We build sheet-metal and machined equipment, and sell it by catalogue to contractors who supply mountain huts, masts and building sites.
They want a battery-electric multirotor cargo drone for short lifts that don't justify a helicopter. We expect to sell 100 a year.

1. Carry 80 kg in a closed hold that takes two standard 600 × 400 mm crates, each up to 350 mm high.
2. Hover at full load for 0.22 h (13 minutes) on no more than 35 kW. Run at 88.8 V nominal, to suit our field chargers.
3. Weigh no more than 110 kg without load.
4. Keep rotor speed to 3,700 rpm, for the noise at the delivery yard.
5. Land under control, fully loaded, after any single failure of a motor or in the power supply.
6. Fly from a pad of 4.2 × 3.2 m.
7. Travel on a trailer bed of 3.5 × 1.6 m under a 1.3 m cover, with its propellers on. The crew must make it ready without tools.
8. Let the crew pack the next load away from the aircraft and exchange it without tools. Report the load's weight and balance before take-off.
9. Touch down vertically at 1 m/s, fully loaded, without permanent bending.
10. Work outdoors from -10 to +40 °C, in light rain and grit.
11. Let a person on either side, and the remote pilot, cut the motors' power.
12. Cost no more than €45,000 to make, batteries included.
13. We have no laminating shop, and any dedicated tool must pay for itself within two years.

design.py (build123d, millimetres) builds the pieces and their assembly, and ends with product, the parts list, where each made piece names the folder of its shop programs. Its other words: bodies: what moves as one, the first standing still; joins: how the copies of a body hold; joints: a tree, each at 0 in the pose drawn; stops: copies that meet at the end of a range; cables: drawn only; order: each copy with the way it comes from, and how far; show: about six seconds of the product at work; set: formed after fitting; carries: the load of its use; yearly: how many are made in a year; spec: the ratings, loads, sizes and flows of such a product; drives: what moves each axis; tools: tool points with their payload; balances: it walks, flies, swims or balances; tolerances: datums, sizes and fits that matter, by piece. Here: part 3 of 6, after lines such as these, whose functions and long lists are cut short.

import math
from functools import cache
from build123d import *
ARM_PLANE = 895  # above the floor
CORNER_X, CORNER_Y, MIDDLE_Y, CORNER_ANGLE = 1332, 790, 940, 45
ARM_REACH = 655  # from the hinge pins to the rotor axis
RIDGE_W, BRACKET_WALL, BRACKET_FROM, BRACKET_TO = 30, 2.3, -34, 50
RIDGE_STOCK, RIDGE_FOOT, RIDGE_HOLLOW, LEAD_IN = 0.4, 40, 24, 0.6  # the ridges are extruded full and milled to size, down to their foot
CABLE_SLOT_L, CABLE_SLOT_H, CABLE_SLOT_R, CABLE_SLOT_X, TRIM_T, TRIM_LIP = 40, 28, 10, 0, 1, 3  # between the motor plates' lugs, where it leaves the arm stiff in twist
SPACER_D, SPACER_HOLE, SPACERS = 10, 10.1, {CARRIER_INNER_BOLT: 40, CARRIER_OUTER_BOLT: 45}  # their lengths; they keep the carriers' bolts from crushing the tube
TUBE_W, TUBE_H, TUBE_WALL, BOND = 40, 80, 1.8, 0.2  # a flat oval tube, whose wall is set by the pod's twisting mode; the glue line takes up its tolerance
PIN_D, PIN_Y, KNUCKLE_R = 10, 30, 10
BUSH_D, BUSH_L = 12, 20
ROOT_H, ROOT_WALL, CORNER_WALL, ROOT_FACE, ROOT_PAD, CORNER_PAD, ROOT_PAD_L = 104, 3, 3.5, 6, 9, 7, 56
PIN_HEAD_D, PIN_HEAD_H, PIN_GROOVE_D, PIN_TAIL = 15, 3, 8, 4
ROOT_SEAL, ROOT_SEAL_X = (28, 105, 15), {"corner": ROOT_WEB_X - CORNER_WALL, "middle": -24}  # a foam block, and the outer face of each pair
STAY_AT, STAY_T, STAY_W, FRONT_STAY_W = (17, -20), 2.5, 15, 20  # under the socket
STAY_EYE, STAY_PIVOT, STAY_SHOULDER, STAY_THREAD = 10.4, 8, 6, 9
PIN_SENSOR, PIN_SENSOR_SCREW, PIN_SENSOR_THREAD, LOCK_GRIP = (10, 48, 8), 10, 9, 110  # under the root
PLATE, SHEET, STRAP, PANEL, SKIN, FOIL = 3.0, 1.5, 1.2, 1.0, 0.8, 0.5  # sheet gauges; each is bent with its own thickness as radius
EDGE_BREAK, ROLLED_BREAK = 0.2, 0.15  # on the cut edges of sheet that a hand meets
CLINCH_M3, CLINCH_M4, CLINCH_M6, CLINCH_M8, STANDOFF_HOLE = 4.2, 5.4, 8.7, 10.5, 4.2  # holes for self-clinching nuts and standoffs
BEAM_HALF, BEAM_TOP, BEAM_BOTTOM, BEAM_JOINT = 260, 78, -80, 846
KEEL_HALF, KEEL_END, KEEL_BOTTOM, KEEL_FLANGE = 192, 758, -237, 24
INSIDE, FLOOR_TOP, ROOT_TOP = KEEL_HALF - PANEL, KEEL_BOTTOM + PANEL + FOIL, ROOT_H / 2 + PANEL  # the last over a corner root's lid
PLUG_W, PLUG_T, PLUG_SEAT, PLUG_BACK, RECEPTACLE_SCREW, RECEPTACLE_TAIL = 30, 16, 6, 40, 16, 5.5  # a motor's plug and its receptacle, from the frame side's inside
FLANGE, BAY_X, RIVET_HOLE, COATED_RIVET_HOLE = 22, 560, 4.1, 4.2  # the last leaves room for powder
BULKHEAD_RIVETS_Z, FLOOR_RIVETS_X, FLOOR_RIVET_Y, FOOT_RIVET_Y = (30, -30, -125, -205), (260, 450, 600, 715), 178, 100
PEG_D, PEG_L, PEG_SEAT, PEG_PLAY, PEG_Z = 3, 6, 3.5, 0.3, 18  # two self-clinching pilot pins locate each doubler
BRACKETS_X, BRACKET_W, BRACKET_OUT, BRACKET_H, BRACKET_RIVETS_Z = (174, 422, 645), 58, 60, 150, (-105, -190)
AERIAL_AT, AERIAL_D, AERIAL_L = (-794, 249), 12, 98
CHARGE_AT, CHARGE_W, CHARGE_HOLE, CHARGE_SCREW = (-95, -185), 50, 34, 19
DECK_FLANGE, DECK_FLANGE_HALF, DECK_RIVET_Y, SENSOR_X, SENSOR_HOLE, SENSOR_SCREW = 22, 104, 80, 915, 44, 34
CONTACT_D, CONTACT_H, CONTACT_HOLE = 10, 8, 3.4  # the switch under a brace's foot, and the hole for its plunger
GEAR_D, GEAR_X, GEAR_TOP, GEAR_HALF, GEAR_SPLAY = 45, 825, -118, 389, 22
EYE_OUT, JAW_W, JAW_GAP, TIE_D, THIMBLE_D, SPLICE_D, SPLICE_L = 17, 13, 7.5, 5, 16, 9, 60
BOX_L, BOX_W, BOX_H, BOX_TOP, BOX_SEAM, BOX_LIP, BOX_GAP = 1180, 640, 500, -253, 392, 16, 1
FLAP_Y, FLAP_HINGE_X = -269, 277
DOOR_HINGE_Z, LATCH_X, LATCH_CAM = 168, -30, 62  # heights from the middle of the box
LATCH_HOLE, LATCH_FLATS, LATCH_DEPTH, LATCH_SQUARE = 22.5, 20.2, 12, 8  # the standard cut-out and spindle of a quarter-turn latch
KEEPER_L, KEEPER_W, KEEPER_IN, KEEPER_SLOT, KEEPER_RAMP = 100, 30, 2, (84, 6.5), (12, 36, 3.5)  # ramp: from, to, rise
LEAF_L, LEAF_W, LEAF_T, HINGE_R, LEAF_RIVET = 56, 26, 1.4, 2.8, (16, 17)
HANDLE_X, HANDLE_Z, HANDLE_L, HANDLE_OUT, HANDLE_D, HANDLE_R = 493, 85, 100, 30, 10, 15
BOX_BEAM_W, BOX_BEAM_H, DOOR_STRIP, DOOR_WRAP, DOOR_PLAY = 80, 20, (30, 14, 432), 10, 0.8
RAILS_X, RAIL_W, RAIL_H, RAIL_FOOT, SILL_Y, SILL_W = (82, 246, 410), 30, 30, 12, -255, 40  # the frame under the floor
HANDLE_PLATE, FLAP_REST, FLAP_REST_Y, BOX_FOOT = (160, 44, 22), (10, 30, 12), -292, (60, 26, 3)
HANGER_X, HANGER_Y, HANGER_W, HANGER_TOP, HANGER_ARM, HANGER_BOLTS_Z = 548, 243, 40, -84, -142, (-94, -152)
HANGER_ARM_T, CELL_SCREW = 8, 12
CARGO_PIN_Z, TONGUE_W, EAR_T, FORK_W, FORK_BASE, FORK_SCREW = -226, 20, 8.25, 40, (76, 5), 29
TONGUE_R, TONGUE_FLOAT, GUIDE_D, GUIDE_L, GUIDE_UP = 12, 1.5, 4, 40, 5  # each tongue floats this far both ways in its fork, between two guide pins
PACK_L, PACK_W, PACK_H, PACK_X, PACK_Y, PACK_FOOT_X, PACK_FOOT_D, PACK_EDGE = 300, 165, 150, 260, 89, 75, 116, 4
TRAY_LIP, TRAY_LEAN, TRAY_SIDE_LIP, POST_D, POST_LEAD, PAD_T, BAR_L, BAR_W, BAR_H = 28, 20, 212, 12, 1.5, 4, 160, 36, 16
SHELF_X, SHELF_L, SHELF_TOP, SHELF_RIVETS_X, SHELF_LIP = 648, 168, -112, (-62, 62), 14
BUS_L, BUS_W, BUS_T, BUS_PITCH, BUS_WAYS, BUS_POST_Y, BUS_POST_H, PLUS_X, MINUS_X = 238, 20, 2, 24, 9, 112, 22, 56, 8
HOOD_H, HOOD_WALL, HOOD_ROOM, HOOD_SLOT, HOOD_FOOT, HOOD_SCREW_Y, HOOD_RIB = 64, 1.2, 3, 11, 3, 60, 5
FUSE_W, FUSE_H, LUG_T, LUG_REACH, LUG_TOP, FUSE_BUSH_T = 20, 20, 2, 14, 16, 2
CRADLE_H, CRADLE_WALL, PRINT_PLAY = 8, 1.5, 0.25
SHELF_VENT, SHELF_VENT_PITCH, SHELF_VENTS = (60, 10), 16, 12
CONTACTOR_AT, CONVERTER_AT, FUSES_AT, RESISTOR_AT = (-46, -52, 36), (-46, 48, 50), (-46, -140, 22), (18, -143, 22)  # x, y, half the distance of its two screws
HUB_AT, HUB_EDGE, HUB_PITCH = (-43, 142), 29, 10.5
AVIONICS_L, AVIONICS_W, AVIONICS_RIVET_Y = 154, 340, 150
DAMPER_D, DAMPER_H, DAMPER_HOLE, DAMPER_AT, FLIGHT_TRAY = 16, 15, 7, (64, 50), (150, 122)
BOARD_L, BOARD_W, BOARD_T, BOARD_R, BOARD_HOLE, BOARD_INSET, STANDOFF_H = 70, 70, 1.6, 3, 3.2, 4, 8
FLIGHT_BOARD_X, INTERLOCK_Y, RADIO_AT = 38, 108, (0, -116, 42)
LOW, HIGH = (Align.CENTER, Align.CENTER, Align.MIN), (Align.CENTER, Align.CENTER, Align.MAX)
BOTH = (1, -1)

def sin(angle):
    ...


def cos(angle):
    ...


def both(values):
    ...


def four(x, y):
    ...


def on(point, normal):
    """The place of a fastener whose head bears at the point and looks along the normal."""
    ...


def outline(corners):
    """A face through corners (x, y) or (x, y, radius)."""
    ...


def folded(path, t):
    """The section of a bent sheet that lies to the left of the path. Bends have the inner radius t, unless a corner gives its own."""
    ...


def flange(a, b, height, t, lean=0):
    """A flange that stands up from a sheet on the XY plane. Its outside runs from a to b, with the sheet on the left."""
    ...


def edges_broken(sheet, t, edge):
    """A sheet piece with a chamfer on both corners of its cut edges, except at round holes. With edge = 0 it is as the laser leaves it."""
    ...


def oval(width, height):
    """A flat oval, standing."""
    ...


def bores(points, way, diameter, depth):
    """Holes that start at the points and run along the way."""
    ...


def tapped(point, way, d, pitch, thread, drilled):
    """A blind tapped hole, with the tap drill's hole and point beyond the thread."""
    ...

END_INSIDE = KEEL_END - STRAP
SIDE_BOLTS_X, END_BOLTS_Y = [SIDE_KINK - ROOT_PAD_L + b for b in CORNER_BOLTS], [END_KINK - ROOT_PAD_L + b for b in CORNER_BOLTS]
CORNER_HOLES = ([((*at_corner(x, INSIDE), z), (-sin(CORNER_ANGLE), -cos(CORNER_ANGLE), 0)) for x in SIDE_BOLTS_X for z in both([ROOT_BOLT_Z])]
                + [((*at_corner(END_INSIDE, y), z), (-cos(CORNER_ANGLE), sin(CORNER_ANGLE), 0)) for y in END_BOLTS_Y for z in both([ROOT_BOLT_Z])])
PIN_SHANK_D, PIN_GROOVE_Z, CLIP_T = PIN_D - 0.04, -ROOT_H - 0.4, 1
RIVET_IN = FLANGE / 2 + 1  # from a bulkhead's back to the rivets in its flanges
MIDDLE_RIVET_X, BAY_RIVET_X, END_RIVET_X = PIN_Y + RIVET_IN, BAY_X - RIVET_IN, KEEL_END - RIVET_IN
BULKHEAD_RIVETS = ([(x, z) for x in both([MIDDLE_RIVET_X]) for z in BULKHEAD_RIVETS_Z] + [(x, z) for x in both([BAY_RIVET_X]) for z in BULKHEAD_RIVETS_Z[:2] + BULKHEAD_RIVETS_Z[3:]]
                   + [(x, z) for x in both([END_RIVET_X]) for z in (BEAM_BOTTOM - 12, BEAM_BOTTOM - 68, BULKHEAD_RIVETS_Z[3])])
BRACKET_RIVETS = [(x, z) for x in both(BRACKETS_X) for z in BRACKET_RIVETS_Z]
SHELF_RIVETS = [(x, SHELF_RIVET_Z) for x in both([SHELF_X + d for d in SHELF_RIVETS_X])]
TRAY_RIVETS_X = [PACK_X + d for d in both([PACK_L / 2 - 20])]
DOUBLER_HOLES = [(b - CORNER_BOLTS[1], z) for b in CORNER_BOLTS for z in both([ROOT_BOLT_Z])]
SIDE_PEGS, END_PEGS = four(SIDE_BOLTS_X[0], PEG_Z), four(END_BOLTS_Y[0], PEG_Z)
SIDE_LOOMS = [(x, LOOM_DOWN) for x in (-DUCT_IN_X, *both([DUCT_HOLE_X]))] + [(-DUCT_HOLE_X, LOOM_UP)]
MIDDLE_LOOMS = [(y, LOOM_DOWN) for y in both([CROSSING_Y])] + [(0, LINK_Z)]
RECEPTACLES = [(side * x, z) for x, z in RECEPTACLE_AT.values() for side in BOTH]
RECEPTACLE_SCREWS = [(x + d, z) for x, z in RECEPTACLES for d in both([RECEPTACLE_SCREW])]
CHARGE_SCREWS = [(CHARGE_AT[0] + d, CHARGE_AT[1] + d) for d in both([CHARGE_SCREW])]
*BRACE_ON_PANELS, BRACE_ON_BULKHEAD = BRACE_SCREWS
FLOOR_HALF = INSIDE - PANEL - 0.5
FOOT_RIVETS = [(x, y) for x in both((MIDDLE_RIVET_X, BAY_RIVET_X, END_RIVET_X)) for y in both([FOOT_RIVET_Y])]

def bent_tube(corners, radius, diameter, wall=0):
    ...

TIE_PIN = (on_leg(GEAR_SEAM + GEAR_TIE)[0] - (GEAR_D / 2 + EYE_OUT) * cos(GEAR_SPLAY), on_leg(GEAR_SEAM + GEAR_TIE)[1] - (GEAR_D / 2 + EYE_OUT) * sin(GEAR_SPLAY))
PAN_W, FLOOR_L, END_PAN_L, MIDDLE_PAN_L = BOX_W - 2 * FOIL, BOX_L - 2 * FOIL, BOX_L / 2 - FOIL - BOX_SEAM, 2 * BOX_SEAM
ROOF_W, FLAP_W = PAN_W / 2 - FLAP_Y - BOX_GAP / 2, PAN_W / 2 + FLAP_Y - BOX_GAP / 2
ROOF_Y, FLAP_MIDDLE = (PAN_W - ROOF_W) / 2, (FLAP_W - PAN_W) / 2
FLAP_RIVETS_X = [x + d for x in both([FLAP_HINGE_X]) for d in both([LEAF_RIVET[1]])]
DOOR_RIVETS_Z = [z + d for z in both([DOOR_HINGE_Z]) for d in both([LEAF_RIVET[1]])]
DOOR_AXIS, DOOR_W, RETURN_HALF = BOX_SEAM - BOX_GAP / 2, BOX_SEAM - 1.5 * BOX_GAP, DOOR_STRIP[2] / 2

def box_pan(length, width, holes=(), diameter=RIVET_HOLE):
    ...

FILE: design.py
@cache
def make_latch_keeper():
    """A channel under the floor, and one under the roof flap. The ramps of its slot draw the door in. The door lies toward -y, with its outside on y = 0."""
    (length, width), (start, end, rise) = KEEPER_SLOT, KEEPER_RAMP
    half = [(start, LATCH_DEPTH, 10), (end, LATCH_DEPTH - rise, 3), (length / 2, LATCH_DEPTH - rise, 2), (length / 2, LATCH_DEPTH + width, 2)]
    with BuildPart() as keeper:
        with BuildSketch(Plane.YZ):
            add(folded([(KEEPER_IN, RAIL_H - FOIL), (KEEPER_IN, 0), (KEEPER_IN + KEEPER_W, 0), (KEEPER_IN + KEEPER_W, RAIL_H - FOIL)], SHEET))
        extrude(amount=KEEPER_L / 2, both=True)
        with BuildSketch():
            add(outline(half + [(-x, y, r) for x, y, r in half[::-1]]))
        extrude(amount=SHEET, mode=Mode.SUBTRACT)
    return keeper.part


@cache
def make_box_foot():
    """Under each end of the cross rails; lifts the walls and the doors' lower flanges off the ground."""
    with BuildPart() as foot:
        with BuildSketch():
            RectangleRounded(*BOX_FOOT[:2], 3)
        extrude(amount=-BOX_FOOT[2])
    return foot.part


@cache
def make_box_roof():
    return box_pan(MIDDLE_PAN_L, ROOF_W, [(x, ROOF_Y - FLAP_Y - LEAF_RIVET[0]) for x in FLAP_RIVETS_X])


@cache
def make_roof_flap(edge=EDGE_BREAK):
    """The hinged front strip of the roof. Shut, it lies on two rests; its flange is the stop of the doors, whose top flanges hold it down."""
    length = MIDDLE_PAN_L - 2 * BOX_GAP
    with BuildPart() as flap:
        with BuildSketch(Plane.YZ):
            add(folded([(-FLAP_W / 2, 0), (FLAP_W / 2, 0), (FLAP_W / 2, BOX_LIP)], FOIL))
        extrude(amount=length / 2, both=True)
        with Locations(*[(x, FLAP_MIDDLE - FLAP_Y + LEAF_RIVET[0]) for x in FLAP_RIVETS_X]):
            Hole(RIVET_HOLE / 2)
    return edges_broken(flap.part, FOIL, edge)


@cache
def make_flap_rest():
    with BuildPart() as rest:
        with BuildSketch(Plane.XZ):
            add(folded([(0, -FLAP_REST[2]), (0, 0), (-FLAP_REST[0], 0)], SHEET))
        extrude(amount=FLAP_REST[1] / 2, both=True)
    return rest.part


@cache
def make_box_end(edge=EDGE_BREAK):
    """An end wall with the two short side walls, whose edges are turned in."""
    with BuildPart() as end:
        with BuildSketch():
            add(folded([(BOX_SEAM, -BOX_W / 2), (BOX_L / 2, -BOX_W / 2), (BOX_L / 2, BOX_W / 2), (BOX_SEAM, BOX_W / 2)], FOIL))
        extrude(amount=BOX_H / 2, both=True)
        for side in BOTH:
            wall = Plane(origin=(BOX_SEAM, side * BOX_W / 2, 0), x_dir=(1, 0, 0), z_dir=(0, -side, 0))
            with Locations(wall):
                Box(6 * FOIL, 2 * RETURN_HALF + 6 * FOIL, 4 * FOIL, mode=Mode.SUBTRACT)
            add(wall * flange((0, RETURN_HALF), (0, -RETURN_HALF), DOOR_STRIP[1], FOIL))
        add(bores([(HANDLE_X + d, -BOX_W, HANDLE_Z) for d in both([HANDLE_L / 2])], (0, 1, 0), 5.5, 2 * BOX_W), mode=Mode.SUBTRACT)
        add(bores([(DOOR_AXIS + LEAF_RIVET[0], -BOX_W, z) for z in DOOR_RIVETS_Z], (0, 1, 0), RIVET_HOLE, 2 * BOX_W), mode=Mode.SUBTRACT)
    return edges_broken(end.part, FOIL, edge)


@cache
def make_box_back(edge=EDGE_BREAK):
    with BuildPart() as back:
        Box(2 * BOX_SEAM, BOX_H, FOIL, align=LOW)
    return edges_broken(back.part, FOIL, edge)


@cache
def make_box_beam():
    """A channel under the roof, which carries the side walls' load to two forks."""
    with BuildPart() as beam:
        with BuildSketch(Plane.XZ):
            add(folded([(-BOX_BEAM_W / 2, BOX_BEAM_H), (-BOX_BEAM_W / 2, 0), (BOX_BEAM_W / 2, 0), (BOX_BEAM_W / 2, BOX_BEAM_H)], SHEET))
        extrude(amount=PAN_W / 2 - 2 * FOIL, both=True)
        with Locations(*four(FORK_SCREW, HANGER_Y)):
            Hole(CLINCH_M6 / 2)
        with GridLocations(1, 62, 1, 7):
            Hole(23)
    return beam.part


def latch_hole():
    """Its two flats keep the latch's housing from turning."""
    with BuildSketch() as hole:
        Circle(LATCH_HOLE / 2)
        Rectangle(LATCH_FLATS, 2 * LATCH_HOLE, mode=Mode.INTERSECT)
    return hole.sketch


def box_door(latches, edge):
    """A door on the XY plane, outside down, with its hinged edge on x = 0. Its flanges reach over the roof flap and under the floor."""
    half, start = BOX_H / 2 + DOOR_PLAY + FOIL, 3 * FOIL
    with BuildPart() as door:
        with BuildSketch():
            with Locations((start, 0)):
                Rectangle(DOOR_W - start, 2 * (half - start), align=(Align.MIN, Align.CENTER))
            with Locations(*[(LEAF_RIVET[0] - BOX_GAP / 2, z) for z in DOOR_RIVETS_Z]):
                Circle(RIVET_HOLE / 2, mode=Mode.SUBTRACT)
            if latches:
                with Locations(*[(BOX_SEAM - BOX_GAP + LATCH_X, z) for z in both([DOOR_HINGE_Z])]):
                    add(latch_hole(), mode=Mode.SUBTRACT)
        extrude(amount=FOIL)
        add(flange((0, RETURN_HALF), (0, -RETURN_HALF), DOOR_STRIP[1], FOIL))
        add([flange((start, -half), (DOOR_W, -half), DOOR_WRAP, FOIL), flange((DOOR_W, half), (start, half), DOOR_WRAP, FOIL)])
    return edges_broken(door.part, FOIL, edge)


@cache
def make_latch_door(edge=EDGE_BREAK):
    return box_door(True, edge)


@cache
def make_plain_door(edge=EDGE_BREAK):
    return box_door(False, edge)


@cache
def make_latch_cam():
    """Its round tip rides up the ramp in a keeper's slot. Drawn on its latch, shut."""
    with BuildPart() as cam:
        with Locations((-11, 0, -LATCH_DEPTH)):
            Box(LATCH_CAM + 11, 20, PLATE, align=(Align.MIN, Align.CENTER, Align.MAX))
        ends = cam.edges().filter_by(Axis.Z).group_by(Axis.X)
        fillet(ends[0] + ends[-1], 8)
        Box(LATCH_SQUARE + 0.2, LATCH_SQUARE + 0.2, 4 * LATCH_DEPTH, mode=Mode.SUBTRACT)
    return cam.part


@cache
def make_door_strip(edge=EDGE_BREAK):
    """Stiffens a door: the latch door beside its latches, the plain door at its edge. There it reaches behind the latch door, which so holds it shut; shut last, the plain door stands ajar on its flange."""
    with BuildPart() as strip:
        with BuildSketch(Plane.XZ):
            add(folded([(-DOOR_STRIP[0], 0), (0, 0), (0, DOOR_STRIP[1])], PANEL))
        extrude(amount=RETURN_HALF, both=True)
    return edges_broken(strip.part, PANEL, edge)


HANDLE_PATH = [(-HANDLE_L / 2, 0, 0), (-HANDLE_L / 2, 0, HANDLE_OUT), (HANDLE_L / 2, 0, HANDLE_OUT), (HANDLE_L / 2, 0, 0)]
HANDLE_THREAD, HANDLE_DRILL = 9, 12


@cache
def make_box_handle():
    with BuildPart() as handle:
        add(bent_tube(HANDLE_PATH, HANDLE_R, HANDLE_D))
        add([tapped(p, (0, 0, 1), 5, 0.8, HANDLE_THREAD, HANDLE_DRILL) for p in HANDLE_PATH[::3]], mode=Mode.SUBTRACT)
    return handle.part


@cache
def make_handle_plate():
    """Lies in a corner of the box behind a handle, and carries the handle's moment to the end wall."""
    with BuildPart() as plate:
        with BuildSketch():
            add(folded([(-HANDLE_PLATE[0], 0), (0, 0), (0, HANDLE_PLATE[2])], PLATE))
        extrude(amount=HANDLE_PLATE[1] / 2, both=True)
        add(bores([(HANDLE_X + d - FLOOR_L / 2, 0, 0) for d in both([HANDLE_L / 2])], (0, 1, 0), 5.5, PLATE), mode=Mode.SUBTRACT)
    return plate.part


# ======================================================================== Supply and avionics

POST_L = PACK_H + PAD_T - 1
POST_THREAD, POST_DRILL = 14, 18


@cache
def make_battery_tray():
    """Spans the keel under two packs. Its four lips lean outward, and steer the packs to their seats on either side of the post."""
    x, y, bend = PACK_L / 2, PACK_Y + PACK_W / 2, 3 * PANEL
    with BuildPart() as tray:
        with BuildSketch():
            Rectangle(2 * (x - bend), 2 * FLOOR_HALF)
            with Locations(*[(0, d) for d in both([y - bend + 20])]):
                RectangleRounded(TRAY_SIDE_LIP + 8, 40, 1, mode=Mode.SUBTRACT)
            with Locations(*four(PACK_FOOT_X, PACK_Y)):
                Circle(PACK_FOOT_D / 2 + 2, mode=Mode.SUBTRACT)
            with Locations(*four(TRAY_RIVETS_X[0] - PACK_X, FLOOR_RIVET_Y)):
                Circle(RIVET_HOLE / 2, mode=Mode.SUBTRACT)
            Circle(3.3, mode=Mode.SUBTRACT)
        extrude(amount=PANEL)
        with PolarLocations(0, 2):
            add([flange((x, -FLOOR_HALF), (x, FLOOR_HALF), TRAY_LIP, PANEL, TRAY_LEAN), flange((TRAY_SIDE_LIP / 2, y), (-TRAY_SIDE_LIP / 2, y), TRAY_LIP, PANEL, TRAY_LEAN)])
    return tray.part


@cache
def make_battery_post():
    with BuildPart() as post:
        Cylinder(POST_D / 2, POST_L, align=LOW)
        chamfer(post.edges().filter_by(GeomType.CIRCLE).sort_by(Axis.Z)[0], 0.5)
        chamfer(post.edges().filter_by(GeomType.CIRCLE).sort_by(Axis.Z)[-1], POST_LEAD)
        add([tapped((0, 0, z), (0, 0, way), 6, 1, POST_THREAD, POST_DRILL) for z, way in ((0, 1), (POST_L, -1))], mode=Mode.SUBTRACT)
    return post.part


@cache
def make_battery_bar():
    """A hand knob draws it down on the post between the packs, and it presses its pad on both packs."""
    with BuildPart() as bar:
        with BuildSketch(Plane.XZ):
            add(folded([(-BAR_W / 2, BAR_H), (-BAR_W / 2, 0), (BAR_W / 2, 0), (BAR_W / 2, BAR_H)], SHEET))
        extrude(amount=BAR_L / 2, both=True)
        Hole(3.3)
    return bar.part


@cache
def make_battery_pad():
    with BuildPart() as pad:
        with BuildSketch():
            RectangleRounded(BAR_W - 6, BAR_L - 4, 3)
            Circle(POST_D / 2 + 1, mode=Mode.SUBTRACT)
        extrude(amount=-PAD_T)
    return pad.part


SHELF_UNITS = {"Contactor": (*CONTACTOR_AT, 0), "Converter": (*CONVERTER_AT, 0), "Fuse block": (*FUSES_AT, 0), "Precharge unit": (*RESISTOR_AT, 90)}  # the last lies across, clear of the corner root
BUS_POSTS = [(x, y) for x in (PLUS_X, MINUS_X) for y in both([BUS_POST_Y])]
UNIT_SCREWS = [(x + d * sin(turn), y + d * cos(turn)) for x, y, half, turn in SHELF_UNITS.values() for d in both([half])]
BOARD_HOLES = four(BOARD_L / 2 - BOARD_INSET, BOARD_W / 2 - BOARD_INSET)
HUB_POSTS = [(HUB_AT[0] + x, HUB_AT[1] + y) for x, y in BOARD_HOLES]
HOOD_X, HOOD_W, HOOD_L = (PLUS_X + MINUS_X) / 2, PLUS_X - MINUS_X + BUS_W + 2 * (HOOD_ROOM + HOOD_WALL), BUS_L + 2 * (HOOD_ROOM + HOOD_WALL)
HOOD_SCREWS = [(HOOD_X + x, y) for x, y in four(HOOD_W / 2 + 5, HOOD_SCREW_Y)]  # two for the hood, two for its fence


@cache
def make_power_shelf():
    """Drawn upside down, with its top on z = 0."""
    x, short = SHELF_L / 2, 3 * PANEL
    with BuildPart() as shelf:
        with BuildSketch():
            Rectangle(SHELF_L - 2 * short, 2 * (INSIDE - short))
            with Locations(*[(u, -v) for u, v in BUS_POSTS + UNIT_SCREWS + HOOD_SCREWS]):
                Circle(CLINCH_M4 / 2, mode=Mode.SUBTRACT)
            with Locations(*[(u, -v) for u, v in HUB_POSTS]):
                Circle(STANDOFF_HOLE / 2, mode=Mode.SUBTRACT)
            with Locations((HOOD_X, 0)), GridLocations(1, SHELF_VENT_PITCH, 1, SHELF_VENTS):  # air for the fuses under the hood
                SlotOverall(*SHELF_VENT, mode=Mode.SUBTRACT)
            with Locations((HUB_AT[0], -HUB_AT[1]), (HOOD_X + 6, -HUB_AT[1] - 10)):  # lightening holes
                RectangleRounded(62, 50, 20, mode=Mode.SUBTRACT)
        extrude(amount=PANEL)
        with PolarLocations(0, 2):
            add([flange((x - short, INSIDE), (short - x, INSIDE), FLANGE, PANEL), flange((x, short - INSIDE), (x, INSIDE - short), SHELF_LIP, PANEL)])
        add(bores([(u, -KEEL_HALF, RIVET_IN) for u in SHELF_RIVETS_X], (0, 1, 0), RIVET_HOLE, 2 * KEEL_HALF), mode=Mode.SUBTRACT)
    return shelf.part


BUS_Y = [(k - (BUS_WAYS - 1) / 2) * BUS_PITCH for k in range(BUS_WAYS)]
BRANCHES, FEEDS = [y for y in BUS_Y if abs(y) > BUS_PITCH], both([BUS_PITCH])  # the middle way is the link to the other shelf
FUSED = [*BRANCHES, 0]


@cache
def make_bus_bar():
    with BuildPart() as bar:
        with BuildSketch():
            RectangleRounded(BUS_W, BUS_L, 3)
            with Locations(*[(0, y) for y in BUS_Y]):
                Circle(CLINCH_M6 / 2, mode=Mode.SUBTRACT)
            with Locations((0, BUS_POST_Y), (0, -BUS_POST_Y)):
                Circle(2.25, mode=Mode.SUBTRACT)
        extrude(amount=BUS_T)
    return bar.part


@cache
def make_fuse_cradle():
    """Slid on to the plus bar, whose top is z = 0. Its pockets hold the fuses square while their screws are tightened."""
    pocket, under = FUSE_W + 2 * PRINT_PLAY, BUS_T + PRINT_PLAY
    with BuildPart() as cradle:
        with BuildSketch(Plane.XY.offset(-under - CRADLE_WALL)):
            RectangleRounded(pocket + 2 * CRADLE_WALL, 2 * BUS_Y[-1] + pocket + 2 * CRADLE_WALL, 1)
        extrude(amount=CRADLE_H + under + CRADLE_WALL)
        Box(BUS_W + 2 * PRINT_PLAY, BUS_L, under, align=HIGH, mode=Mode.SUBTRACT)
        Box(BUS_W - 2 * CRADLE_WALL, BUS_L, 2 * under, align=HIGH, mode=Mode.SUBTRACT)
        with BuildSketch():
            with Locations(*[(0, y) for y in FUSED]):
                Rectangle(pocket, pocket)
            with Locations(*[(-CRADLE_WALL, y) for y in FEEDS]):  # open toward the feed lugs
                Rectangle(pocket + 2 * CRADLE_WALL, pocket)
        extrude(amount=CRADLE_H, mode=Mode.SUBTRACT)
    return cradle.part


HOOD_BACK, FENCE_L = HOOD_WALL + PRINT_PLAY - HOOD_W / 2, HOOD_L - 2 * (HOOD_WALL + PRINT_PLAY)


def hood_feet(side):
    """Two lugs on the wall of that side."""
    with BuildPart() as feet:
        with BuildSketch():
            with Locations(*[(side * (HOOD_W / 2 + 5), y) for y in both([HOOD_SCREW_Y])]):
                RectangleRounded(11, 16, 1)
                Circle(2.25, mode=Mode.SUBTRACT)
        extrude(amount=HOOD_FOOT)
    return feet.part


@cache
def make_bus_hood():
    """Covers both bars with their fuses and lugs. Its roof is a comb, open toward the leads and too narrow for a finger, so it goes on and comes off with all of them bolted down."""
    with BuildPart() as hood:
        with BuildSketch():
            RectangleRounded(HOOD_W, HOOD_L, HOOD_WALL)
        extrude(amount=HOOD_H)
        with Locations((-HOOD_WALL, 0)):
            Box(HOOD_W, HOOD_L - 2 * HOOD_WALL, HOOD_H - HOOD_WALL, align=LOW, mode=Mode.SUBTRACT)
        with Locations(*[(HOOD_BACK, (a + b) / 2, HOOD_H) for a, b in zip(BUS_Y, BUS_Y[1:])]):  # a rib under each tooth
            Box(HOOD_W / 2 - HOOD_BACK, HOOD_WALL, HOOD_RIB, align=(Align.MIN, Align.CENTER, Align.MAX))
        with BuildSketch(Plane.XY.offset(HOOD_H)):
            with Locations(*[(PLUS_X - LUG_REACH - HOOD_X - HOOD_W / 2, y) for y in BUS_Y]):
                SlotCenterToCenter(HOOD_W, HOOD_SLOT)
        extrude(amount=-HOOD_WALL, mode=Mode.SUBTRACT)
        add(hood_feet(1))
    return hood.part


@cache
def make_bus_fence():
    """The hood's fourth wall, which stays on the shelf under the leads. The comb's teeth rest on it."""
    with BuildPart() as fence:
        with Locations((-HOOD_W / 2, 0)):
            Box(HOOD_WALL, FENCE_L, HOOD_H - HOOD_WALL, align=(Align.MIN, Align.CENTER, Align.MIN))
        with BuildSketch(*[Plane.XZ.offset(y) for y in both([HOOD_SCREW_Y - 7])]):  # gussets
            add(outline([(-HOOD_W / 2, 0), (-HOOD_W / 2, HOOD_H / 3), (-HOOD_W / 2 - 9, HOOD_FOOT), (-HOOD_W / 2 - 9, 0)]))
        extrude(amount=HOOD_WALL / 2, both=True)
        add(hood_feet(-1))
    return fence.part


INTERLOCK_POSTS = [(s * FLIGHT_BOARD_X + x, INTERLOCK_Y + y) for s in BOTH for x, y in BOARD_HOLES]
FLIGHT_POSTS = [(s * FLIGHT_BOARD_X + x, y) for s in BOTH for x, y in BOARD_HOLES]
RADIO_SCREWS = [(RADIO_AT[0], RADIO_AT[1] + d) for d in both([RADIO_AT[2]])]


@cache
def make_avionics_deck():
    """Closes the top of the middle cross member."""
    with BuildPart() as deck:
        with BuildSketch():
            RectangleRounded(AVIONICS_L, AVIONICS_W, 6)
            RectangleRounded(110, 80, 20, mode=Mode.SUBTRACT)
            with Locations(*[(x, INTERLOCK_Y) for x in both([FLIGHT_BOARD_X])]):
                Circle(24, mode=Mode.SUBTRACT)
            with Locations(*four(*DAMPER_AT)):
                Circle(DAMPER_HOLE / 2, mode=Mode.SUBTRACT)
            with Locations(*four(MIDDLE_RIVET_X, AVIONICS_RIVET_Y)):
                Circle(RIVET_HOLE / 2, mode=Mode.SUBTRACT)
            with Locations(*RADIO_SCREWS):
                Circle(CLINCH_M4 / 2, mode=Mode.SUBTRACT)
            with Locations(*INTERLOCK_POSTS):
                Circle(STANDOFF_HOLE / 2, mode=Mode.SUBTRACT)
        extrude(amount=SHEET)
    return deck.part


@cache
def make_flight_tray():
    """Carries both flight control boards on four hollow balls of soft silicone: 0.12 kg on 4 x 0.5 N/mm swings at 20 Hz, against 50 and 100 Hz from the rotors."""
    with BuildPart() as tray:
        with BuildSketch():
            RectangleRounded(*FLIGHT_TRAY, 8)
            with Locations((FLIGHT_BOARD_X, 0), (-FLIGHT_BOARD_X, 0)):
                Circle(24, mode=Mode.SUBTRACT)
            with Locations(*four(*DAMPER_AT)):
                Circle(DAMPER_HOLE / 2, mode=Mode.SUBTRACT)
            with Locations(*FLIGHT_POSTS):
                Circle(STANDOFF_HOLE / 2, mode=Mode.SUBTRACT)
        extrude(amount=SHEET)
    return tray.part


def bare_board():
    with BuildPart() as board:
        with BuildSketch():
            RectangleRounded(BOARD_L, BOARD_W, BOARD_R)
            with Locations(*BOARD_HOLES):
                Circle(BOARD_HOLE / 2, mode=Mode.SUBTRACT)
        extrude(amount=BOARD_T)
    return board.part


@cache
def make_flight_board():
    return bare_board()


@cache
def make_interlock_board():
    return bare_board()


@cache
def make_signal_hub():
    return bare_board()


# ======================================================================== Bought parts

def socket_hole(across, top, depth):
    return Solid.extrude(Plane.XY.offset(top) * outline([(across / 2 / cos(30) * cos(a), across / 2 / cos(30) * sin(a)) for a in range(0, 360, 60)]), (0, 0, -depth))


def turned(corners):
    """A round part from its half section."""
    with BuildPart() as part:
        with BuildSketch(Plane.XZ):
            add(outline(corners))
        revolve(axis=Axis.Z)
    return part.part


@cache
def make_cap_screw(d, length):
    """ISO 4762."""
    head, key = {3: (5.5, 2.5), 4: (7, 3), 5: (8.5, 4), 6: (10, 5)}[d]
    with BuildPart() as screw:
        Cylinder(head / 2, d, align=LOW)
        Cylinder(d / 2, length, align=HIGH)
        add(socket_hole(key, d, d / 2), mode=Mode.SUBTRACT)
    return screw.part


@cache
def make_button_screw(d, length):
    """ISO 7380."""
    head, key = {3: (5.7, 2), 4: (7.6, 2.5), 5: (9.5, 3), 6: (10.5, 4), 8: (14, 5)}[d]
    with BuildPart() as screw:
        add(turned([(0, -length), (d / 2, -length), (d / 2, 0), (head / 2, 0), (head / 2, 0.1 * d), (head * 0.42, 0.38 * d), (key * 0.62, 0.55 * d), (0, 0.55 * d)]))
        add(socket_hole(key, 0.55 * d, 0.35 * d), mode=Mode.SUBTRACT)
    return screw.part


@cache
def make_sunk_screw(d, length):
    """ISO 10642."""
    with BuildPart() as screw:
        add(turned([(0, -length), (d / 2, -length), (d / 2, -0.62 * d), (1.12 * d, 0), (0, 0)]))
        add(socket_hole(d * 2 / 3, 0, 0.4 * d), mode=Mode.SUBTRACT)
    return screw.part


@cache
def make_lock_nut(d):
    """ISO 10511."""
    across, body, whole = {3: (5.5, 2.4, 4), 4: (7, 3.2, 5), 5: (8, 4.7, 6.2), 6: (10, 5.2, 7)}[d]
    with BuildPart() as nut:
        with BuildSketch():
            RegularPolygon(across / 2, 6, major_radius=False)
        extrude(amount=body)
        Cylinder(across * 0.46, whole, align=LOW)
        Hole(d / 2)
    return nut.part


@cache
def make_clinch_nut(d, depth=0.9):
    body, height, shank = {3: (6.3, 1.5, CLINCH_M3), 4: (7.9, 2, CLINCH_M4), 6: (11, 4, CLINCH_M6), 8: (12.7, 5.5, CLINCH_M8)}[d]
    return turned([(d / 2, -depth), (shank / 2, -depth), (shank / 2, 0), (body / 2, 0), (body / 2, height), (d / 2, height)])


@cache
def make_pilot_pin():
    """Self-clinching; its head lies flush with the back of the sheet."""
    shank, taper = 0.9, 1.5
    return turned([(0, 0), (PEG_SEAT / 2, 0), (PEG_SEAT / 2, shank), (PEG_D / 2, shank), (PEG_D / 2, PEG_L - taper), (PEG_D / 2 - LEAD_IN, PEG_L), (0, PEG_L)])


@cache
def make_standoff():
    return turned([(1.5, 0), (STANDOFF_HOLE / 2, 0), (STANDOFF_HOLE / 2, STANDOFF_H), (1.5, STANDOFF_H)])


@cache
def make_spacer(length):
    return turned([(2.65, -length / 2), (SPACER_D / 2, -length / 2), (SPACER_D / 2, length / 2), (2.65, length / 2)])


@cache
def make_rivet(grip):
    """A 4 mm closed-end blind rivet with its mandrel, as set."""
    return turned([(0, 1.7), (1.6, 1.7), (4.2, 0.6), (4.2, 0), (2, 0), (2, -grip), (2.9, -grip), (2.9, -grip - 1.6), (2, -grip - 4), (0, -grip - 4)])


@cache
def make_pin_clip():
    """DIN 6799, for a groove of 8."""
    with BuildPart() as clip:
        with BuildSketch():
            Circle(8)
            Circle(PIN_GROOVE_D / 2, mode=Mode.SUBTRACT)
            with Locations((8, 0)):
                Rectangle(16, 6.6, mode=Mode.SUBTRACT)
        extrude(amount=CLIP_T)
    return clip.part


@cache
def make_hinge_bush():
    half = [(PIN_D / 2, BUSH_L / 2), (BUSH_D / 2 - 0.3, BUSH_L / 2), (BUSH_D / 2, BUSH_L / 2 - 0.6)]
    return turned(half + [(r, -z) for r, z in half[::-1]])


@cache
def make_ball_lock_pin(grip):
    """Two balls behind the grip stand out until the button in the handle is pressed."""
    r = PIN_D / 2 - 0.03
    with BuildPart() as pin:
        add(turned([(0, -grip - 9.6), (r - 1.5, -grip - 9.6), (r, -grip - 5), (r, 0), (7, 0), (7, 2.5), (10, 2.5), (10, 11, 2), (4, 11), (4, 14, 1), (0, 14)]))
        with Locations(*[(x, 0, -grip - 1.9) for x in both([r])]):
            Cylinder(1.7, 2, rotation=(0, 90, 0), mode=Mode.SUBTRACT)
        with Locations(*[(x, 0, -grip - 1.9) for x in both([r - 1.95])]):  # the balls are drawn sunk
            Sphere(1.9, rotation=(0, 90, 0))
    return pin.part

@cache
def make_arm_sensor():
    """M8 x 1 barrel; its tip is z = 0."""
    return turned([(0, 0), (4, 0), (4, 30), (0, 30)])


@cache
def make_pin_sensor():
    """A flat housing with two cross holes; it looks sideways at its -y end."""
    with BuildPart() as sensor:
        with Locations((0, PIN_SENSOR[1] / 2 - PIN_Y - 4)):
            Box(*PIN_SENSOR)
        with Locations(*[(0, y) for y in both([PIN_SENSOR_SCREW])]):
            Hole(1.6)
    return sensor.part


@cache
def make_stay_screw():
    """A shoulder screw; its shoulder seats on z = 0."""
    with BuildPart() as screw:
        add(turned([(0, -STAY_THREAD), (3, -STAY_THREAD), (3, 0), (STAY_PIVOT / 2, 0), (STAY_PIVOT / 2, STAY_SHOULDER), (6.5, STAY_SHOULDER), (6.5, STAY_SHOULDER + 5.5), (0, STAY_SHOULDER + 5.5)]))
        add(socket_hole(4, STAY_SHOULDER + 5.5, 3.3), mode=Mode.SUBTRACT)
    return screw.part


@cache
def make_stay_washer():
    """Squeezed by 0.5; its friction keeps the stay where it is put."""
    bore, height = STAY_PIVOT / 2 + 0.25, STAY_SHOULDER - STAY_T + 0.5
    return turned([(bore, 0), (7, 0), (7, height), (bore, height)])


@cache
def make_guide_pin():
    """ISO 2338."""
    return turned([(0, 0), (GUIDE_D / 2 - 0.4, 0), (GUIDE_D / 2, 0.4), (GUIDE_D / 2, GUIDE_L - 0.4), (GUIDE_D / 2 - 0.4, GUIDE_L), (0, GUIDE_L)])


@cache
def make_edge_trim():
    """A length of rubber channel round a cable slot, over the walls of tube and bracket. The bracket's outside is z = 0."""
    wall = BRACKET_WALL + BOND + TUBE_WALL
    with BuildPart() as trim:
        for grow, low, high in ((0, -wall, 0), (TRIM_LIP, 0, TRIM_T), (0.7, -wall - TRIM_T, -wall)):
            with BuildSketch(Plane.XY.offset(low)):
                RectangleRounded(CABLE_SLOT_L + 2 * grow, CABLE_SLOT_H + 2 * grow, CABLE_SLOT_R + grow)
                RectangleRounded(CABLE_SLOT_L - 2 * TRIM_T, CABLE_SLOT_H - 2 * TRIM_T, CABLE_SLOT_R - TRIM_T, mode=Mode.SUBTRACT)
            extrude(amount=high - low)
    return trim.part


@cache
def make_thumb_screw():
    """A star knob of 40 on a tall hub, clear of the bar's flanges."""
    with BuildPart() as knob:
        add(turned([(0, -12), (3, -12), (3, 0), (8, 0), (8, 20), (20, 22), (20, 32, 3), (0, 33)]))
        with Locations((0, 0, 20)), PolarLocations(22, 7):
            Cylinder(6, 14, align=LOW, mode=Mode.SUBTRACT)
    return knob.part


@cache
def make_panel_lamp():
    return turned([(0, -26), (8, -26), (8, 0), (9, 0), (9, 2), (5.2, 2), (3, 3.8), (0, 3.8)])


@cache
def make_brace_contact():
    """Its flange seats on z = 0, under the side panel. Drawn pressed, with its plunger level with the panel's top."""
    plunger = CONTACT_HOLE / 2 - 0.2
    return turned([(0, -SKIN), (plunger, -SKIN), (plunger, 0), (CONTACT_D / 2, 0), (CONTACT_D / 2, 1), (3.5, 1), (3.5, CONTACT_H), (0, CONTACT_H)])


@cache
def make_power_button():
    return turned([(0, -26), (8, -26), (8, 0), (9, 0), (9, 1), (8, 2), (6, 2), (6, 1.6), (0, 1.6)])


@cache
def make_stop_button():
    return turned([(0, -32), (7, -32), (7, -20), (8, -20), (8, 0), (11, 0), (11, 3), (8, 3), (8, 6), (15, 6), (15, 12, 4), (0, 13)])


@cache
def make_thin_nut(d, across, height):
    with BuildPart() as nut:
        with BuildSketch():
            RegularPolygon(across / 2, 6, major_radius=False)
            Circle(d / 2, mode=Mode.SUBTRACT)
        extrude(amount=height)
    return nut.part


@cache
def make_aerial():
    return turned([(0, -9), (3, -9), (3, 0), (AERIAL_D / 2, 0), (AERIAL_D / 2, 30), (AERIAL_D / 2 - 1, AERIAL_L, 4), (0, AERIAL_L)])


@cache
def make_charge_socket():
    with BuildPart() as socket:
        with BuildSketch():
            RectangleRounded(CHARGE_W, CHARGE_W, 4)
            with Locations(*[(d, d) for d in both([CHARGE_SCREW])]):
                Circle(1.7, mode=Mode.SUBTRACT)
        extrude(amount=2)
        Cylinder(CHARGE_HOLE / 2 + 1, 10, align=LOW)  # its dust cap
        Cylinder(CHARGE_HOLE / 2 - 0.5, 18, align=HIGH)
    return socket.part


PLUG_BARB = PLUG_SEAT + 6  # where a plug's two latches catch


@cache
def make_motor_receptacle():
    """Its flange bears on z = 0, and its tail passes through the sheet. A rib in one end keys the plug."""
    with BuildPart() as receptacle:
        with BuildSketch():
            RectangleRounded(2 * RECEPTACLE_SCREW + 12, PLUG_W + 4, 4)
            with Locations(*[(x, 0) for x in both([RECEPTACLE_SCREW])]):
                Circle(1.7, mode=Mode.SUBTRACT)
        extrude(amount=2)
        extrude(oval(PLUG_T, PLUG_W), amount=-RECEPTACLE_TAIL)
        extrude(oval(PLUG_T + 3.6, PLUG_W + 3.6), amount=PLUG_BARB + 6)
        extrude(Pos(0, 0, PLUG_SEAT) * oval(PLUG_T + 0.4, PLUG_W + 0.4), amount=PLUG_BACK, mode=Mode.SUBTRACT)
        with Locations((0, 0, PLUG_BARB + 0.1)):
            Box(2 * PLUG_T, 6.4, 4, align=HIGH, mode=Mode.SUBTRACT)
        with Locations((0, PLUG_W / 2, PLUG_SEAT)):
            Box(2, 2, 10, align=LOW)
    return receptacle.part


@cache
def make_motor_plug():
    """Drawn in its receptacle. It is small enough to be drawn through arm, hinge and grommets."""
    with BuildPart() as plug:
        extrude(Pos(0, 0, PLUG_SEAT) * oval(PLUG_T, PLUG_W), amount=PLUG_BACK - PLUG_SEAT)
        with Locations((0, PLUG_W / 2, PLUG_SEAT)):
            Box(2.4, 2.4, 12, align=LOW, mode=Mode.SUBTRACT)
        with Locations((0, 0, PLUG_SEAT)), PolarLocations(PLUG_T / 2, 2):
            Box(5, 8, 22, align=LOW, mode=Mode.SUBTRACT)  # room for a latch to bend
        for side in BOTH:
            arm = [(-1, PLUG_SEAT + 22), (-1, PLUG_BARB - 3), (0, PLUG_BARB - 3), (0.8, PLUG_BARB - 0.5), (0.8, PLUG_BARB), (0, PLUG_BARB), (0, PLUG_SEAT + 22)]
            extrude(Plane.XZ * outline([(side * (PLUG_T / 2 + x), z) for x, z in arm]), amount=3, both=True)
    return plug.part


@cache
def make_jaw_bolt():
    """M6, with a collar that bears on z = 0."""
    with BuildPart() as bolt:
        add(turned([(0, -GEAR_D - 9), (3, -GEAR_D - 9), (3, 0), (6, 0), (6, 3), (0, 3)]))
        with BuildSketch(Plane.YZ):
            add(outline([(-5, 3), (5, 3), (5, EYE_OUT + 5, 5), (-5, EYE_OUT + 5, 5)]))
            with Locations((0, EYE_OUT)):
                Circle(TIE_D / 2 + 0.05, mode=Mode.SUBTRACT)
        extrude(amount=JAW_W / 2, both=True)
        with Locations((0, 0, EYE_OUT - THIMBLE_D / 2 - 1)):
            Box(JAW_GAP, 12, THIMBLE_D, align=LOW, mode=Mode.SUBTRACT)
    return bolt.part


@cache
def make_tie_strop():
    """The spring of the landing gear: it stretches as the legs spread, and the aircraft sinks 5 mm for each g."""
    half = TIE_PIN[0]
    with BuildPart() as strop:
        Cylinder(TIE_D / 2, 2 * half - THIMBLE_D, rotation=(90, 0, 0))
        for side in BOTH:
            with Locations(on((0, side * half, 0), (0, -side, 0))):
                add(turned([(0, 6), (3, 6), (3, 10), (SPLICE_D / 2, 16), (SPLICE_D / 2, SPLICE_L - 10), (TIE_D / 2 - 0.1, SPLICE_L), (0, SPLICE_L)]))
            with Locations((0, side * half, 0)):
                Cylinder(THIMBLE_D / 2, JAW_GAP - 0.5, rotation=(0, 90, 0))
                Cylinder(TIE_D / 2 + 0.1, JAW_GAP, rotation=(0, 90, 0), mode=Mode.SUBTRACT)
    return strop.part


@cache
def make_load_cell():
    """Two tapped holes in its top, z = 0, and a tongue below, whose eye is a slot."""
    eye = CARGO_PIN_Z - HANGER_ARM
    with BuildPart() as cell:
        with BuildSketch():
            RectangleRounded(50, 28, 4)
        extrude(amount=eye + 18)
        add(bores([(x, 0, 0) for x in both([CELL_SCREW])], (0, 0, -1), 6, 12), mode=Mode.SUBTRACT)
        with BuildSketch(Plane.YZ):
            add(outline([(-TONGUE_R, eye + 18), (-TONGUE_R, eye - TONGUE_R, 10), (TONGUE_R, eye - TONGUE_R, 10), (TONGUE_R, eye + 18)]))
            with Locations((0, eye)):
                SlotCenterToCenter(2 * TONGUE_FLOAT, PIN_D + 0.4, mode=Mode.SUBTRACT)
        extrude(amount=TONGUE_W / 2, both=True)
    return cell.part


def hinge_leaf(side):
    """A butt hinge's leaf on z = 0, along y: the fixed one (side -1) has the outer knuckles and the pin."""
    with BuildPart() as leaf:
        with BuildSketch(Plane.XZ):
            with Locations((0, HINGE_R + 0.1)):
                Circle(HINGE_R)
            add(outline([(0, 0.1), (side * HINGE_R, 0), (side * LEAF_W, 0), (side * LEAF_W, LEAF_T), (0, LEAF_T)]))
        extrude(amount=LEAF_L / 2, both=True)
        with Locations(*([(0, y, 0) for y in both([LEAF_L / 2])] if side > 0 else [(0, 0, 0)])):
            Box(2 * HINGE_R + 0.6, LEAF_L / 2 + 0.1, 6 * HINGE_R, mode=Mode.SUBTRACT)
        with Locations((0, 0, HINGE_R + 0.1)):
            Cylinder(1.55 if side > 0 else 1.5, LEAF_L - 1, rotation=(90, 0, 0), mode=Mode.SUBTRACT if side > 0 else Mode.ADD)
        with Locations(*[(side * LEAF_RIVET[0], y) for y in both([LEAF_RIVET[1]])]):
            Hole(RIVET_HOLE / 2)
    return leaf.part


@cache
def make_fixed_leaf():
    return hinge_leaf(-1)


@cache
def make_moving_leaf():
    return hinge_leaf(1)


@cache
def make_latch_housing():
    with BuildPart() as housing:
        with BuildSketch():
            RectangleRounded(50, 36, 4)
        extrude(amount=3)
        with BuildSketch():
            Circle(11)
            Rectangle(22, LATCH_FLATS - 0.2, mode=Mode.INTERSECT)
        extrude(amount=0.1 - LATCH_DEPTH)
        Hole(7.05)
    return housing.part


@cache
def make_latch_spindle():
    with BuildPart() as spindle:
        add(turned([(0, -LATCH_DEPTH), (7, -LATCH_DEPTH), (7, 3.05), (9, 3.05), (9, 5), (0, 5)]))
        with Locations((0, 0, 5)):
            Box(26, 5, 7, align=LOW)
        with Locations((0, 0, -LATCH_DEPTH - PLATE + 0.2)):
            Box(LATCH_SQUARE, LATCH_SQUARE, PLATE, align=LOW)
            Cylinder(3, 10, align=LOW, mode=Mode.SUBTRACT)
    return spindle.part


PACK_SOCKET = (PACK_L / 2 - 35, PACK_H + 14)


@cache
def make_battery_pack():
    with BuildPart() as pack:
        with BuildSketch():
            RectangleRounded(PACK_L, PACK_W, 8)
        extrude(amount=PACK_H)
        fillet(pack.edges().group_by(Axis.Z)[0], PACK_EDGE)
        with Locations(*[(x, 0) for x in both([PACK_FOOT_X])]):  # two cooling plates reach through the tray
            Cylinder(PACK_FOOT_D / 2 - 0.2, PANEL, align=HIGH)
        with Locations((PACK_SOCKET[0], 0, PACK_H)):  # keyed socket for both poles, CAN and the wake contact
            Box(26, 60, PACK_SOCKET[1] - PACK_H, align=LOW)
        with BuildSketch(Plane.YZ.offset(-60)):  # the handle
            with Locations((0, PACK_H)):
                RectangleRounded(120, 64, 12)
                RectangleRounded(100, 46, 6, mode=Mode.SUBTRACT)
        extrude(amount=10, both=True)
    return pack.part


@cache
def make_bus_post():
    return turned([(0, -5), (2, -5), (2, 0), (9, 0), (7, BUS_POST_H / 2), (9, BUS_POST_H), (2, BUS_POST_H), (2, BUS_POST_H - 10), (0, BUS_POST_H - 10)])


@cache
def make_cable_lug(barrel, screw):
    """A right-angle crimp lug."""
    with BuildPart() as lug:
        with BuildSketch():
            with Locations((LUG_REACH / 2, 0)):
                SlotCenterToCenter(LUG_REACH, 2 * screw)
            Circle(screw / 2 + 0.2, mode=Mode.SUBTRACT)
        extrude(amount=LUG_T)
        with Locations((LUG_REACH, 0)):
            Cylinder(barrel / 2, LUG_TOP, align=LOW)
    return lug.part


@cache
def make_grommet(hole, t):
    """The push-in kind: a cone leads its narrow inner lip straight through the hole."""
    r, bore = hole / 2, {8: 2.5, 12: 4, 40: 16}[hole]
    return turned([(bore, 2, 0.4), (r + 2, 2, 0.8), (r + 2, 0), (r, 0), (r, -t), (r + 0.7, -t), (r + 0.7, -t - 0.5), (r - 0.5, -t - 2.5), (bore, -t - 2.5)])


@cache
def make_cube_fuse():
    """Its two faces are its contacts. One screw clamps lug, fuse and bar together."""
    with BuildPart() as fuse:
        Box(FUSE_W, FUSE_W, FUSE_H, align=LOW)
        Hole(4.25)
    return fuse.part


@cache
def make_fuse_bush():
    """Keeps that screw off the lug, so that all the current goes through the fuse."""
    return turned([(3.1, -10), (4, -10), (4, 0), (7, 0), (7, FUSE_BUSH_T), (3.1, FUSE_BUSH_T)])


def footed(width, length, height, half):
    """A module with two feet, for M4 screws."""
    with BuildPart() as module:
        with BuildSketch():
            RectangleRounded(width, length, 4)
        extrude(amount=height)
        with BuildSketch():
            SlotCenterToCenter(2 * half, 12, rotation=90)
            with Locations((0, half), (0, -half)):
                Circle(2.25, mode=Mode.SUBTRACT)
        extrude(amount=3)
    return module.part


CONTACTOR_H, CONVERTER_H, RESISTOR_H, RADIO_H, MODULE_H = 66, 24, 15, 18, 26


@cache
def make_contactor():
    with BuildPart() as contactor:
        add(footed(54, 54, CONTACTOR_H - 12, CONTACTOR_AT[2]))
        with BuildSketch():  # the cover over its two studs
            RectangleRounded(48, 32, 4)
        extrude(amount=CONTACTOR_H + 2)
    return contactor.part


@cache
def make_converter():
    return footed(56, 86, CONVERTER_H, CONVERTER_AT[2])


@cache
def make_fuse_block():
    return footed(44, 32, CONVERTER_H, FUSES_AT[2])


@cache
def make_precharge_unit():
    return footed(30, 32, RESISTOR_H, RESISTOR_AT[2])


@cache
def make_radio():
    return footed(50, 70, RADIO_H, RADIO_AT[2])


def deck_module(body):
    """A unit on an end deck; two M4 screws come through the deck into it."""
    with BuildPart() as module:
        add(body)
        with Locations((0, SENSOR_SCREW), (0, -SENSOR_SCREW)):
            Cylinder(2, 9, align=LOW, mode=Mode.SUBTRACT)
    return module.part


@cache
def make_satellite_antenna():
    with BuildPart() as antenna:
        add(footed(20, 20, 10, SENSOR_SCREW))
        add(turned([(0, 0), (28, 0), (28, 14, 3), (22, MODULE_H, 6), (0, MODULE_H)]))
    return antenna.part


@cache
def make_height_radar():
    with BuildPart() as radar:
        Box(60, 84, MODULE_H, align=LOW)
        Cylinder(SENSOR_HOLE / 2 - 1, 4, align=HIGH)
    return deck_module(radar.part)


@cache
def make_camera():
    with BuildPart() as camera:
        Box(46, 84, MODULE_H, align=LOW)
        Cone(10, 14, 14, align=HIGH)
    return deck_module(camera.part)


@cache
def make_damper():
    """A hollow ball with a push-in neck at each end."""
    r, middle = DAMPER_HOLE / 2, DAMPER_H / 2
    half = [(2, middle + SHEET + 2.5), (r - 0.5, middle + SHEET + 2.5), (r + 0.7, middle + SHEET + 0.5), (r + 0.7, middle + SHEET), (r, middle + SHEET), (r, middle), (r + 2, middle), (r + 2, middle - 1.5), (DAMPER_D / 2, middle - 4, 3)]
    hollow = [(DAMPER_D / 2 - 1, middle - 4.4, 2), (r + 1, middle - 2.2), (2, middle - 2.2)]
    return turned([(c[0], middle + s * c[1], *c[2:]) for s, corners in ((1, half), (-1, half[::-1]), (-1, hollow[::-1]), (1, hollow)) for c in corners])


# ======================================================================== Where each copy lies, and the order in which it goes in

PLACES, BODIES, JOINS, ORDER, JOINTS, STOPS, DRIVES = {}, {"frame": []}, [], [], [], [], []
UP, DOWN = (0, 0, 1), (0, 0, -1)
OVER = Rot(180, 0, 0)
BEAM = Pos(0, 0, ARM_PLANE)
ENDS = [BEAM, BEAM * Rot(0, 0, 180)]  # but for its two braces, the frame is the same when it is turned end for end


def point(place, spot=(0, 0, 0)):
    return [round(v, 3) + 0.0 for v in (place * Pos(*spot)).position]


def heading(place, way):
    return [round(v, 5) + 0.0 for v in (place * Pos(*way)).position - place.position]


def lay(name, places, body="frame"):
    """Adds copies of a piece, and gives their names."""
    known = PLACES.setdefault(name, [])
    names = [f"{name}-{len(known) + k + 1}" for k in range(len(places))]
    known += places
    BODIES.setdefault(body, []).extend(names)
    return names


def fit(steps, name, places, body="frame", out=UP, travel=30):
    """Adds copies and the steps that put them in; out is the side that they come from, in their own coordinates."""
    names, ways = lay(name, places, body), {}
    for each, place in zip(names, places):
        ways.setdefault(tuple(heading(place, out)), []).append(each)
    steps += [{"put": copies, "from": list(way), "travel": travel} for way, copies in ways.items()]
    return names


def start(name, place, body="frame"):
    """The first step of a group, and its copy."""
    names = lay(name, [place], body)
    return [{"put": names}], names[0]


def bring(steps, name, group, place, out, travel):
    steps += [{"group": name, "steps": group}, {"put": ["@" + name], "from": heading(place, out), "travel": travel}]


def join(these, that, how):
    JOINS.extend([each, that, how] for each in these)


RIVETS = {1.5: "Keel rivet", 1.7: "End rivet", 1.8: "Panel rivet", 1.9: "Hinge rivet", 2: "Shelf rivet", 2.2: "Corner rivet", 2.5: "Frame rivet", 2.8: "Leg rivet", 3: "Deck rivet"}


def origin(name):
    piece, number = name.rsplit("-", 1)
    return PLACES[piece][int(number) - 1].position


def rivet(steps, grip, places, under, body="frame"):
    """Sets blind rivets. Each one's tail is upset over the nearest of the copies under them."""
    for name in fit(steps, RIVETS[round(grip, 1)], places, body):
        join([name], min(under, key=lambda other: (origin(other) - origin(name)).length), "stake")


def clinched(steps, name, place, nuts, out=UP, travel=30, body="frame"):
    """Presses nuts, standoffs and pins into a sheet, and puts it in."""
    group, sheet = start(name, place, body)
    for kind, spots in nuts.items():
        join(fit(group, kind, spots, body, out=DOWN if kind in ("Standoff", "Pilot pin") else UP, travel=20), sheet, "press")
    bring(steps, sheet.lower(), group, place, out, travel)
    return sheet


def double(sheet, place, nuts):
    """Bonds a doubler, with its nuts, to a sheet."""
    join([clinched(ORDER, "Root doubler", place, {"M8 clinch nut": on_top(place, nuts, SHEET)})], sheet, "glue")


def on_sides(spots, y=KEEL_HALF, look=-1):
    """Fasteners at the spots (x, z) of both frame sides."""
    return [end * on((x, -y, z), (0, look, 0)) for end in ENDS for x, z in spots]


def on_top(place, spots, z):
    return [place * Pos(x, y, z) for x, y in spots]


def from_below(place, spots, z):
    return [place * Pos(x, y, z) * OVER for x, y in spots]


def across(x, look):
    """A bulkhead's place: its back is at x, and its flanges look along x."""
    return Location(Plane(origin=(x, 0, 0), x_dir=(0, look, 0), z_dir=(look, 0, 0)))


# ---- The riveted frame
keel_floor = lay("Keel floor", [BEAM * Pos(0, 0, KEEL_BOTTOM + PANEL)])
ORDER.append({"put": keel_floor})
sides, shelves = [], []
for end in ENDS:
    small = [end * on((x, -INSIDE, z), (0, 1, 0)) for x, z in CHARGE_SCREWS] + [end * on((x, -KEEL_HALF, z), (0, -1, 0)) for x, z in RECEPTACLE_SCREWS]
    pegs = [end * on((x, -INSIDE, z), (0, -1, 0)) for x, z in SIDE_PEGS]
    sides.append(clinched(ORDER, "Frame side", end * Pos(0, -KEEL_HALF, 0), {"M3 clinch nut": small, "Pilot pin": pegs}, (0, -1, 0), 60))
    for x, turn in zip(both([SIDE_BOLTS_X[1]]), (0, 180)):
        double(sides[-1], end * Pos(x, -KEEL_HALF, 0) * Rot(90, 0, 0) * Rot(0, 0, turn), DOUBLER_HOLES)
rivet(ORDER, PANEL + FOIL, from_below(BEAM, [p for x in FLOOR_RIVETS_X for p in four(x, FLOOR_RIVET_Y)], KEEL_BOTTOM), keel_floor)
trays = fit(ORDER, "Battery tray", [end * Pos(PACK_X, 0, FLOOR_TOP) for end in ENDS], travel=330)
rivet(ORDER, PANEL + FOIL + PANEL, from_below(BEAM, [p for x in TRAY_RIVETS_X for p in four(x, FLOOR_RIVET_Y)], KEEL_BOTTOM), trays)
middles = fit(ORDER, "Middle bulkhead", [end * across(PIN_Y, 1) for end in ENDS], out=(0, 1, 0), travel=330)
bulkheads, ends = list(middles), []
for end, way in zip(ENDS, BOTH):
    nut = from_below(BEAM, [(way * BRACE_ON_BULKHEAD[0], BRACE_ON_BULKHEAD[1])], BEAM_TOP - SHEET)
    bulkheads.append(clinched(ORDER, "Bay bulkhead", end * across(BAY_X, -1), {"M4 clinch nut": nut}, (0, 1, 0), 330))
for end in ENDS:
    pegs = [end * on((END_INSIDE, y, z), (1, 0, 0)) for y, z in END_PEGS]
    ends.append(clinched(ORDER, "End bulkhead", end * across(KEEL_END, -1), {"Pilot pin": pegs}, (0, 1, 0), 330))
    for y, turn in zip(both([END_BOLTS_Y[1]]), (0, 180)):
        double(ends[-1], end * across(KEEL_END, 1) * Pos(y, 0, 0) * Rot(0, 0, turn), DOUBLER_HOLES[:-2])
SHELVES = [end * Pos(SHELF_X, 0, SHELF_TOP) for end in ENDS]
for shelf in SHELVES:
    nuts = {"M4 clinch nut": from_below(shelf, BUS_POSTS + UNIT_SCREWS + HOOD_SCREWS, -PANEL), "Standoff": on_top(shelf, HUB_POSTS, -PANEL)}
    shelves.append(clinched(ORDER, "Power shelf", shelf * OVER, nuts, DOWN, 230))
for t, under, at_end in ((SHEET, bulkheads, False), (STRAP, ends, True)):
    feet, edges = ([spot for spot in spots if (abs(spot[0]) == END_RIVET_X) == at_end] for spots in (FOOT_RIVETS, BULKHEAD_RIVETS))
    rivet(ORDER, FOIL + t, from_below(BEAM, feet, KEEL_BOTTOM + PANEL), under)
    rivet(ORDER, PANEL + t, on_sides(edges), under)
rivet(ORDER, 2 * PANEL, on_sides(SHELF_RIVETS), shelves)
for end, sheet, middle in zip(ENDS, sides, middles):
    join(fit(ORDER, "Side grommet", [end * on((x, -KEEL_HALF, z), (0, -1, 0)) for x, z in SIDE_LOOMS]), sheet, "snap")
    join(fit(ORDER, "Loom grommet", [end * on((PIN_Y + SHEET, y, z), (1, 0, 0)) for y, z in MIDDLE_LOOMS]), middle, "snap")
fit(ORDER, "Keel bracket", [end * Pos(x, -KEEL_HALF, BEAM_BOTTOM) * Rot(90, 0, 0) for end in ENDS for x in both(BRACKETS_X)])
rivet(ORDER, PANEL + FOIL, on_sides(BRACKET_RIVETS, KEEL_HALF + FOIL), sides)
fit(ORDER, "Charge socket", [end * Pos(CHARGE_AT[0], -KEEL_HALF, CHARGE_AT[1]) * Rot(90, 0, 0) for end in ENDS])
fit(ORDER, "M3 screw, nylon patch", on_sides(CHARGE_SCREWS, KEEL_HALF + 2))
OUTLETS = [end * Pos(x, -INSIDE, z) * Rot(-90, 0, 0) for end in ENDS for x, z in RECEPTACLES]
receptacles = fit(ORDER, "Motor receptacle", OUTLETS)
fit(ORDER, "M3 screw, nylon patch", on_sides(RECEPTACLE_SCREWS, INSIDE - 2, 1))

# ---- Roots, skid saddles and cargo hangers
ARMS = {"front left": (CORNER_X, CORNER_Y, CORNER_ANGLE), "middle left": (0, MIDDLE_Y, 90), "rear left": (-CORNER_X, CORNER_Y, 180 - CORNER_ANGLE),
        "rear right": (-CORNER_X, -CORNER_Y, 180 + CORNER_ANGLE), "middle right": (0, -MIDDLE_Y, 270), "front right": (CORNER_X, -CORNER_Y, -CORNER_ANGLE)}
PODS = {arm: BEAM * Pos(x, y, 0) * Rot(0, 0, angle) for arm, (x, y, angle) in ARMS.items()}
HINGES = {arm: pod * Pos(-ARM_REACH, 0, 0) for arm, pod in PODS.items()}
ROOTS = {arm: hinge * OVER if arm in ("rear left", "middle right", "front right") else hinge for arm, hinge in HINGES.items()}
ROOT_NAMES, CORNERS = {}, [arm for arm in ARMS if "middle" not in arm]
PAD_SCREWS = [on(Vector(p) + Vector(way) * CORNER_PAD, way) for p, way in CORNER_HOLES]  # a key reaches them all from the bay, when the canopy is off


def seal_root(steps, arm, kind):
    """The second block is the first turned round."""
    place = HINGES[arm] * Location(Plane.YZ.offset(ROOT_SEAL_X[kind] - ROOT_SEAL[2]))
    for turn in (Pos(), Pos(0, 0, ROOT_SEAL[2]) * Rot(0, 180, 0)):
        join(fit(steps, "Root seal", [place * turn], out=(0, 1, 0), travel=120), ROOT_NAMES[arm], "glue")
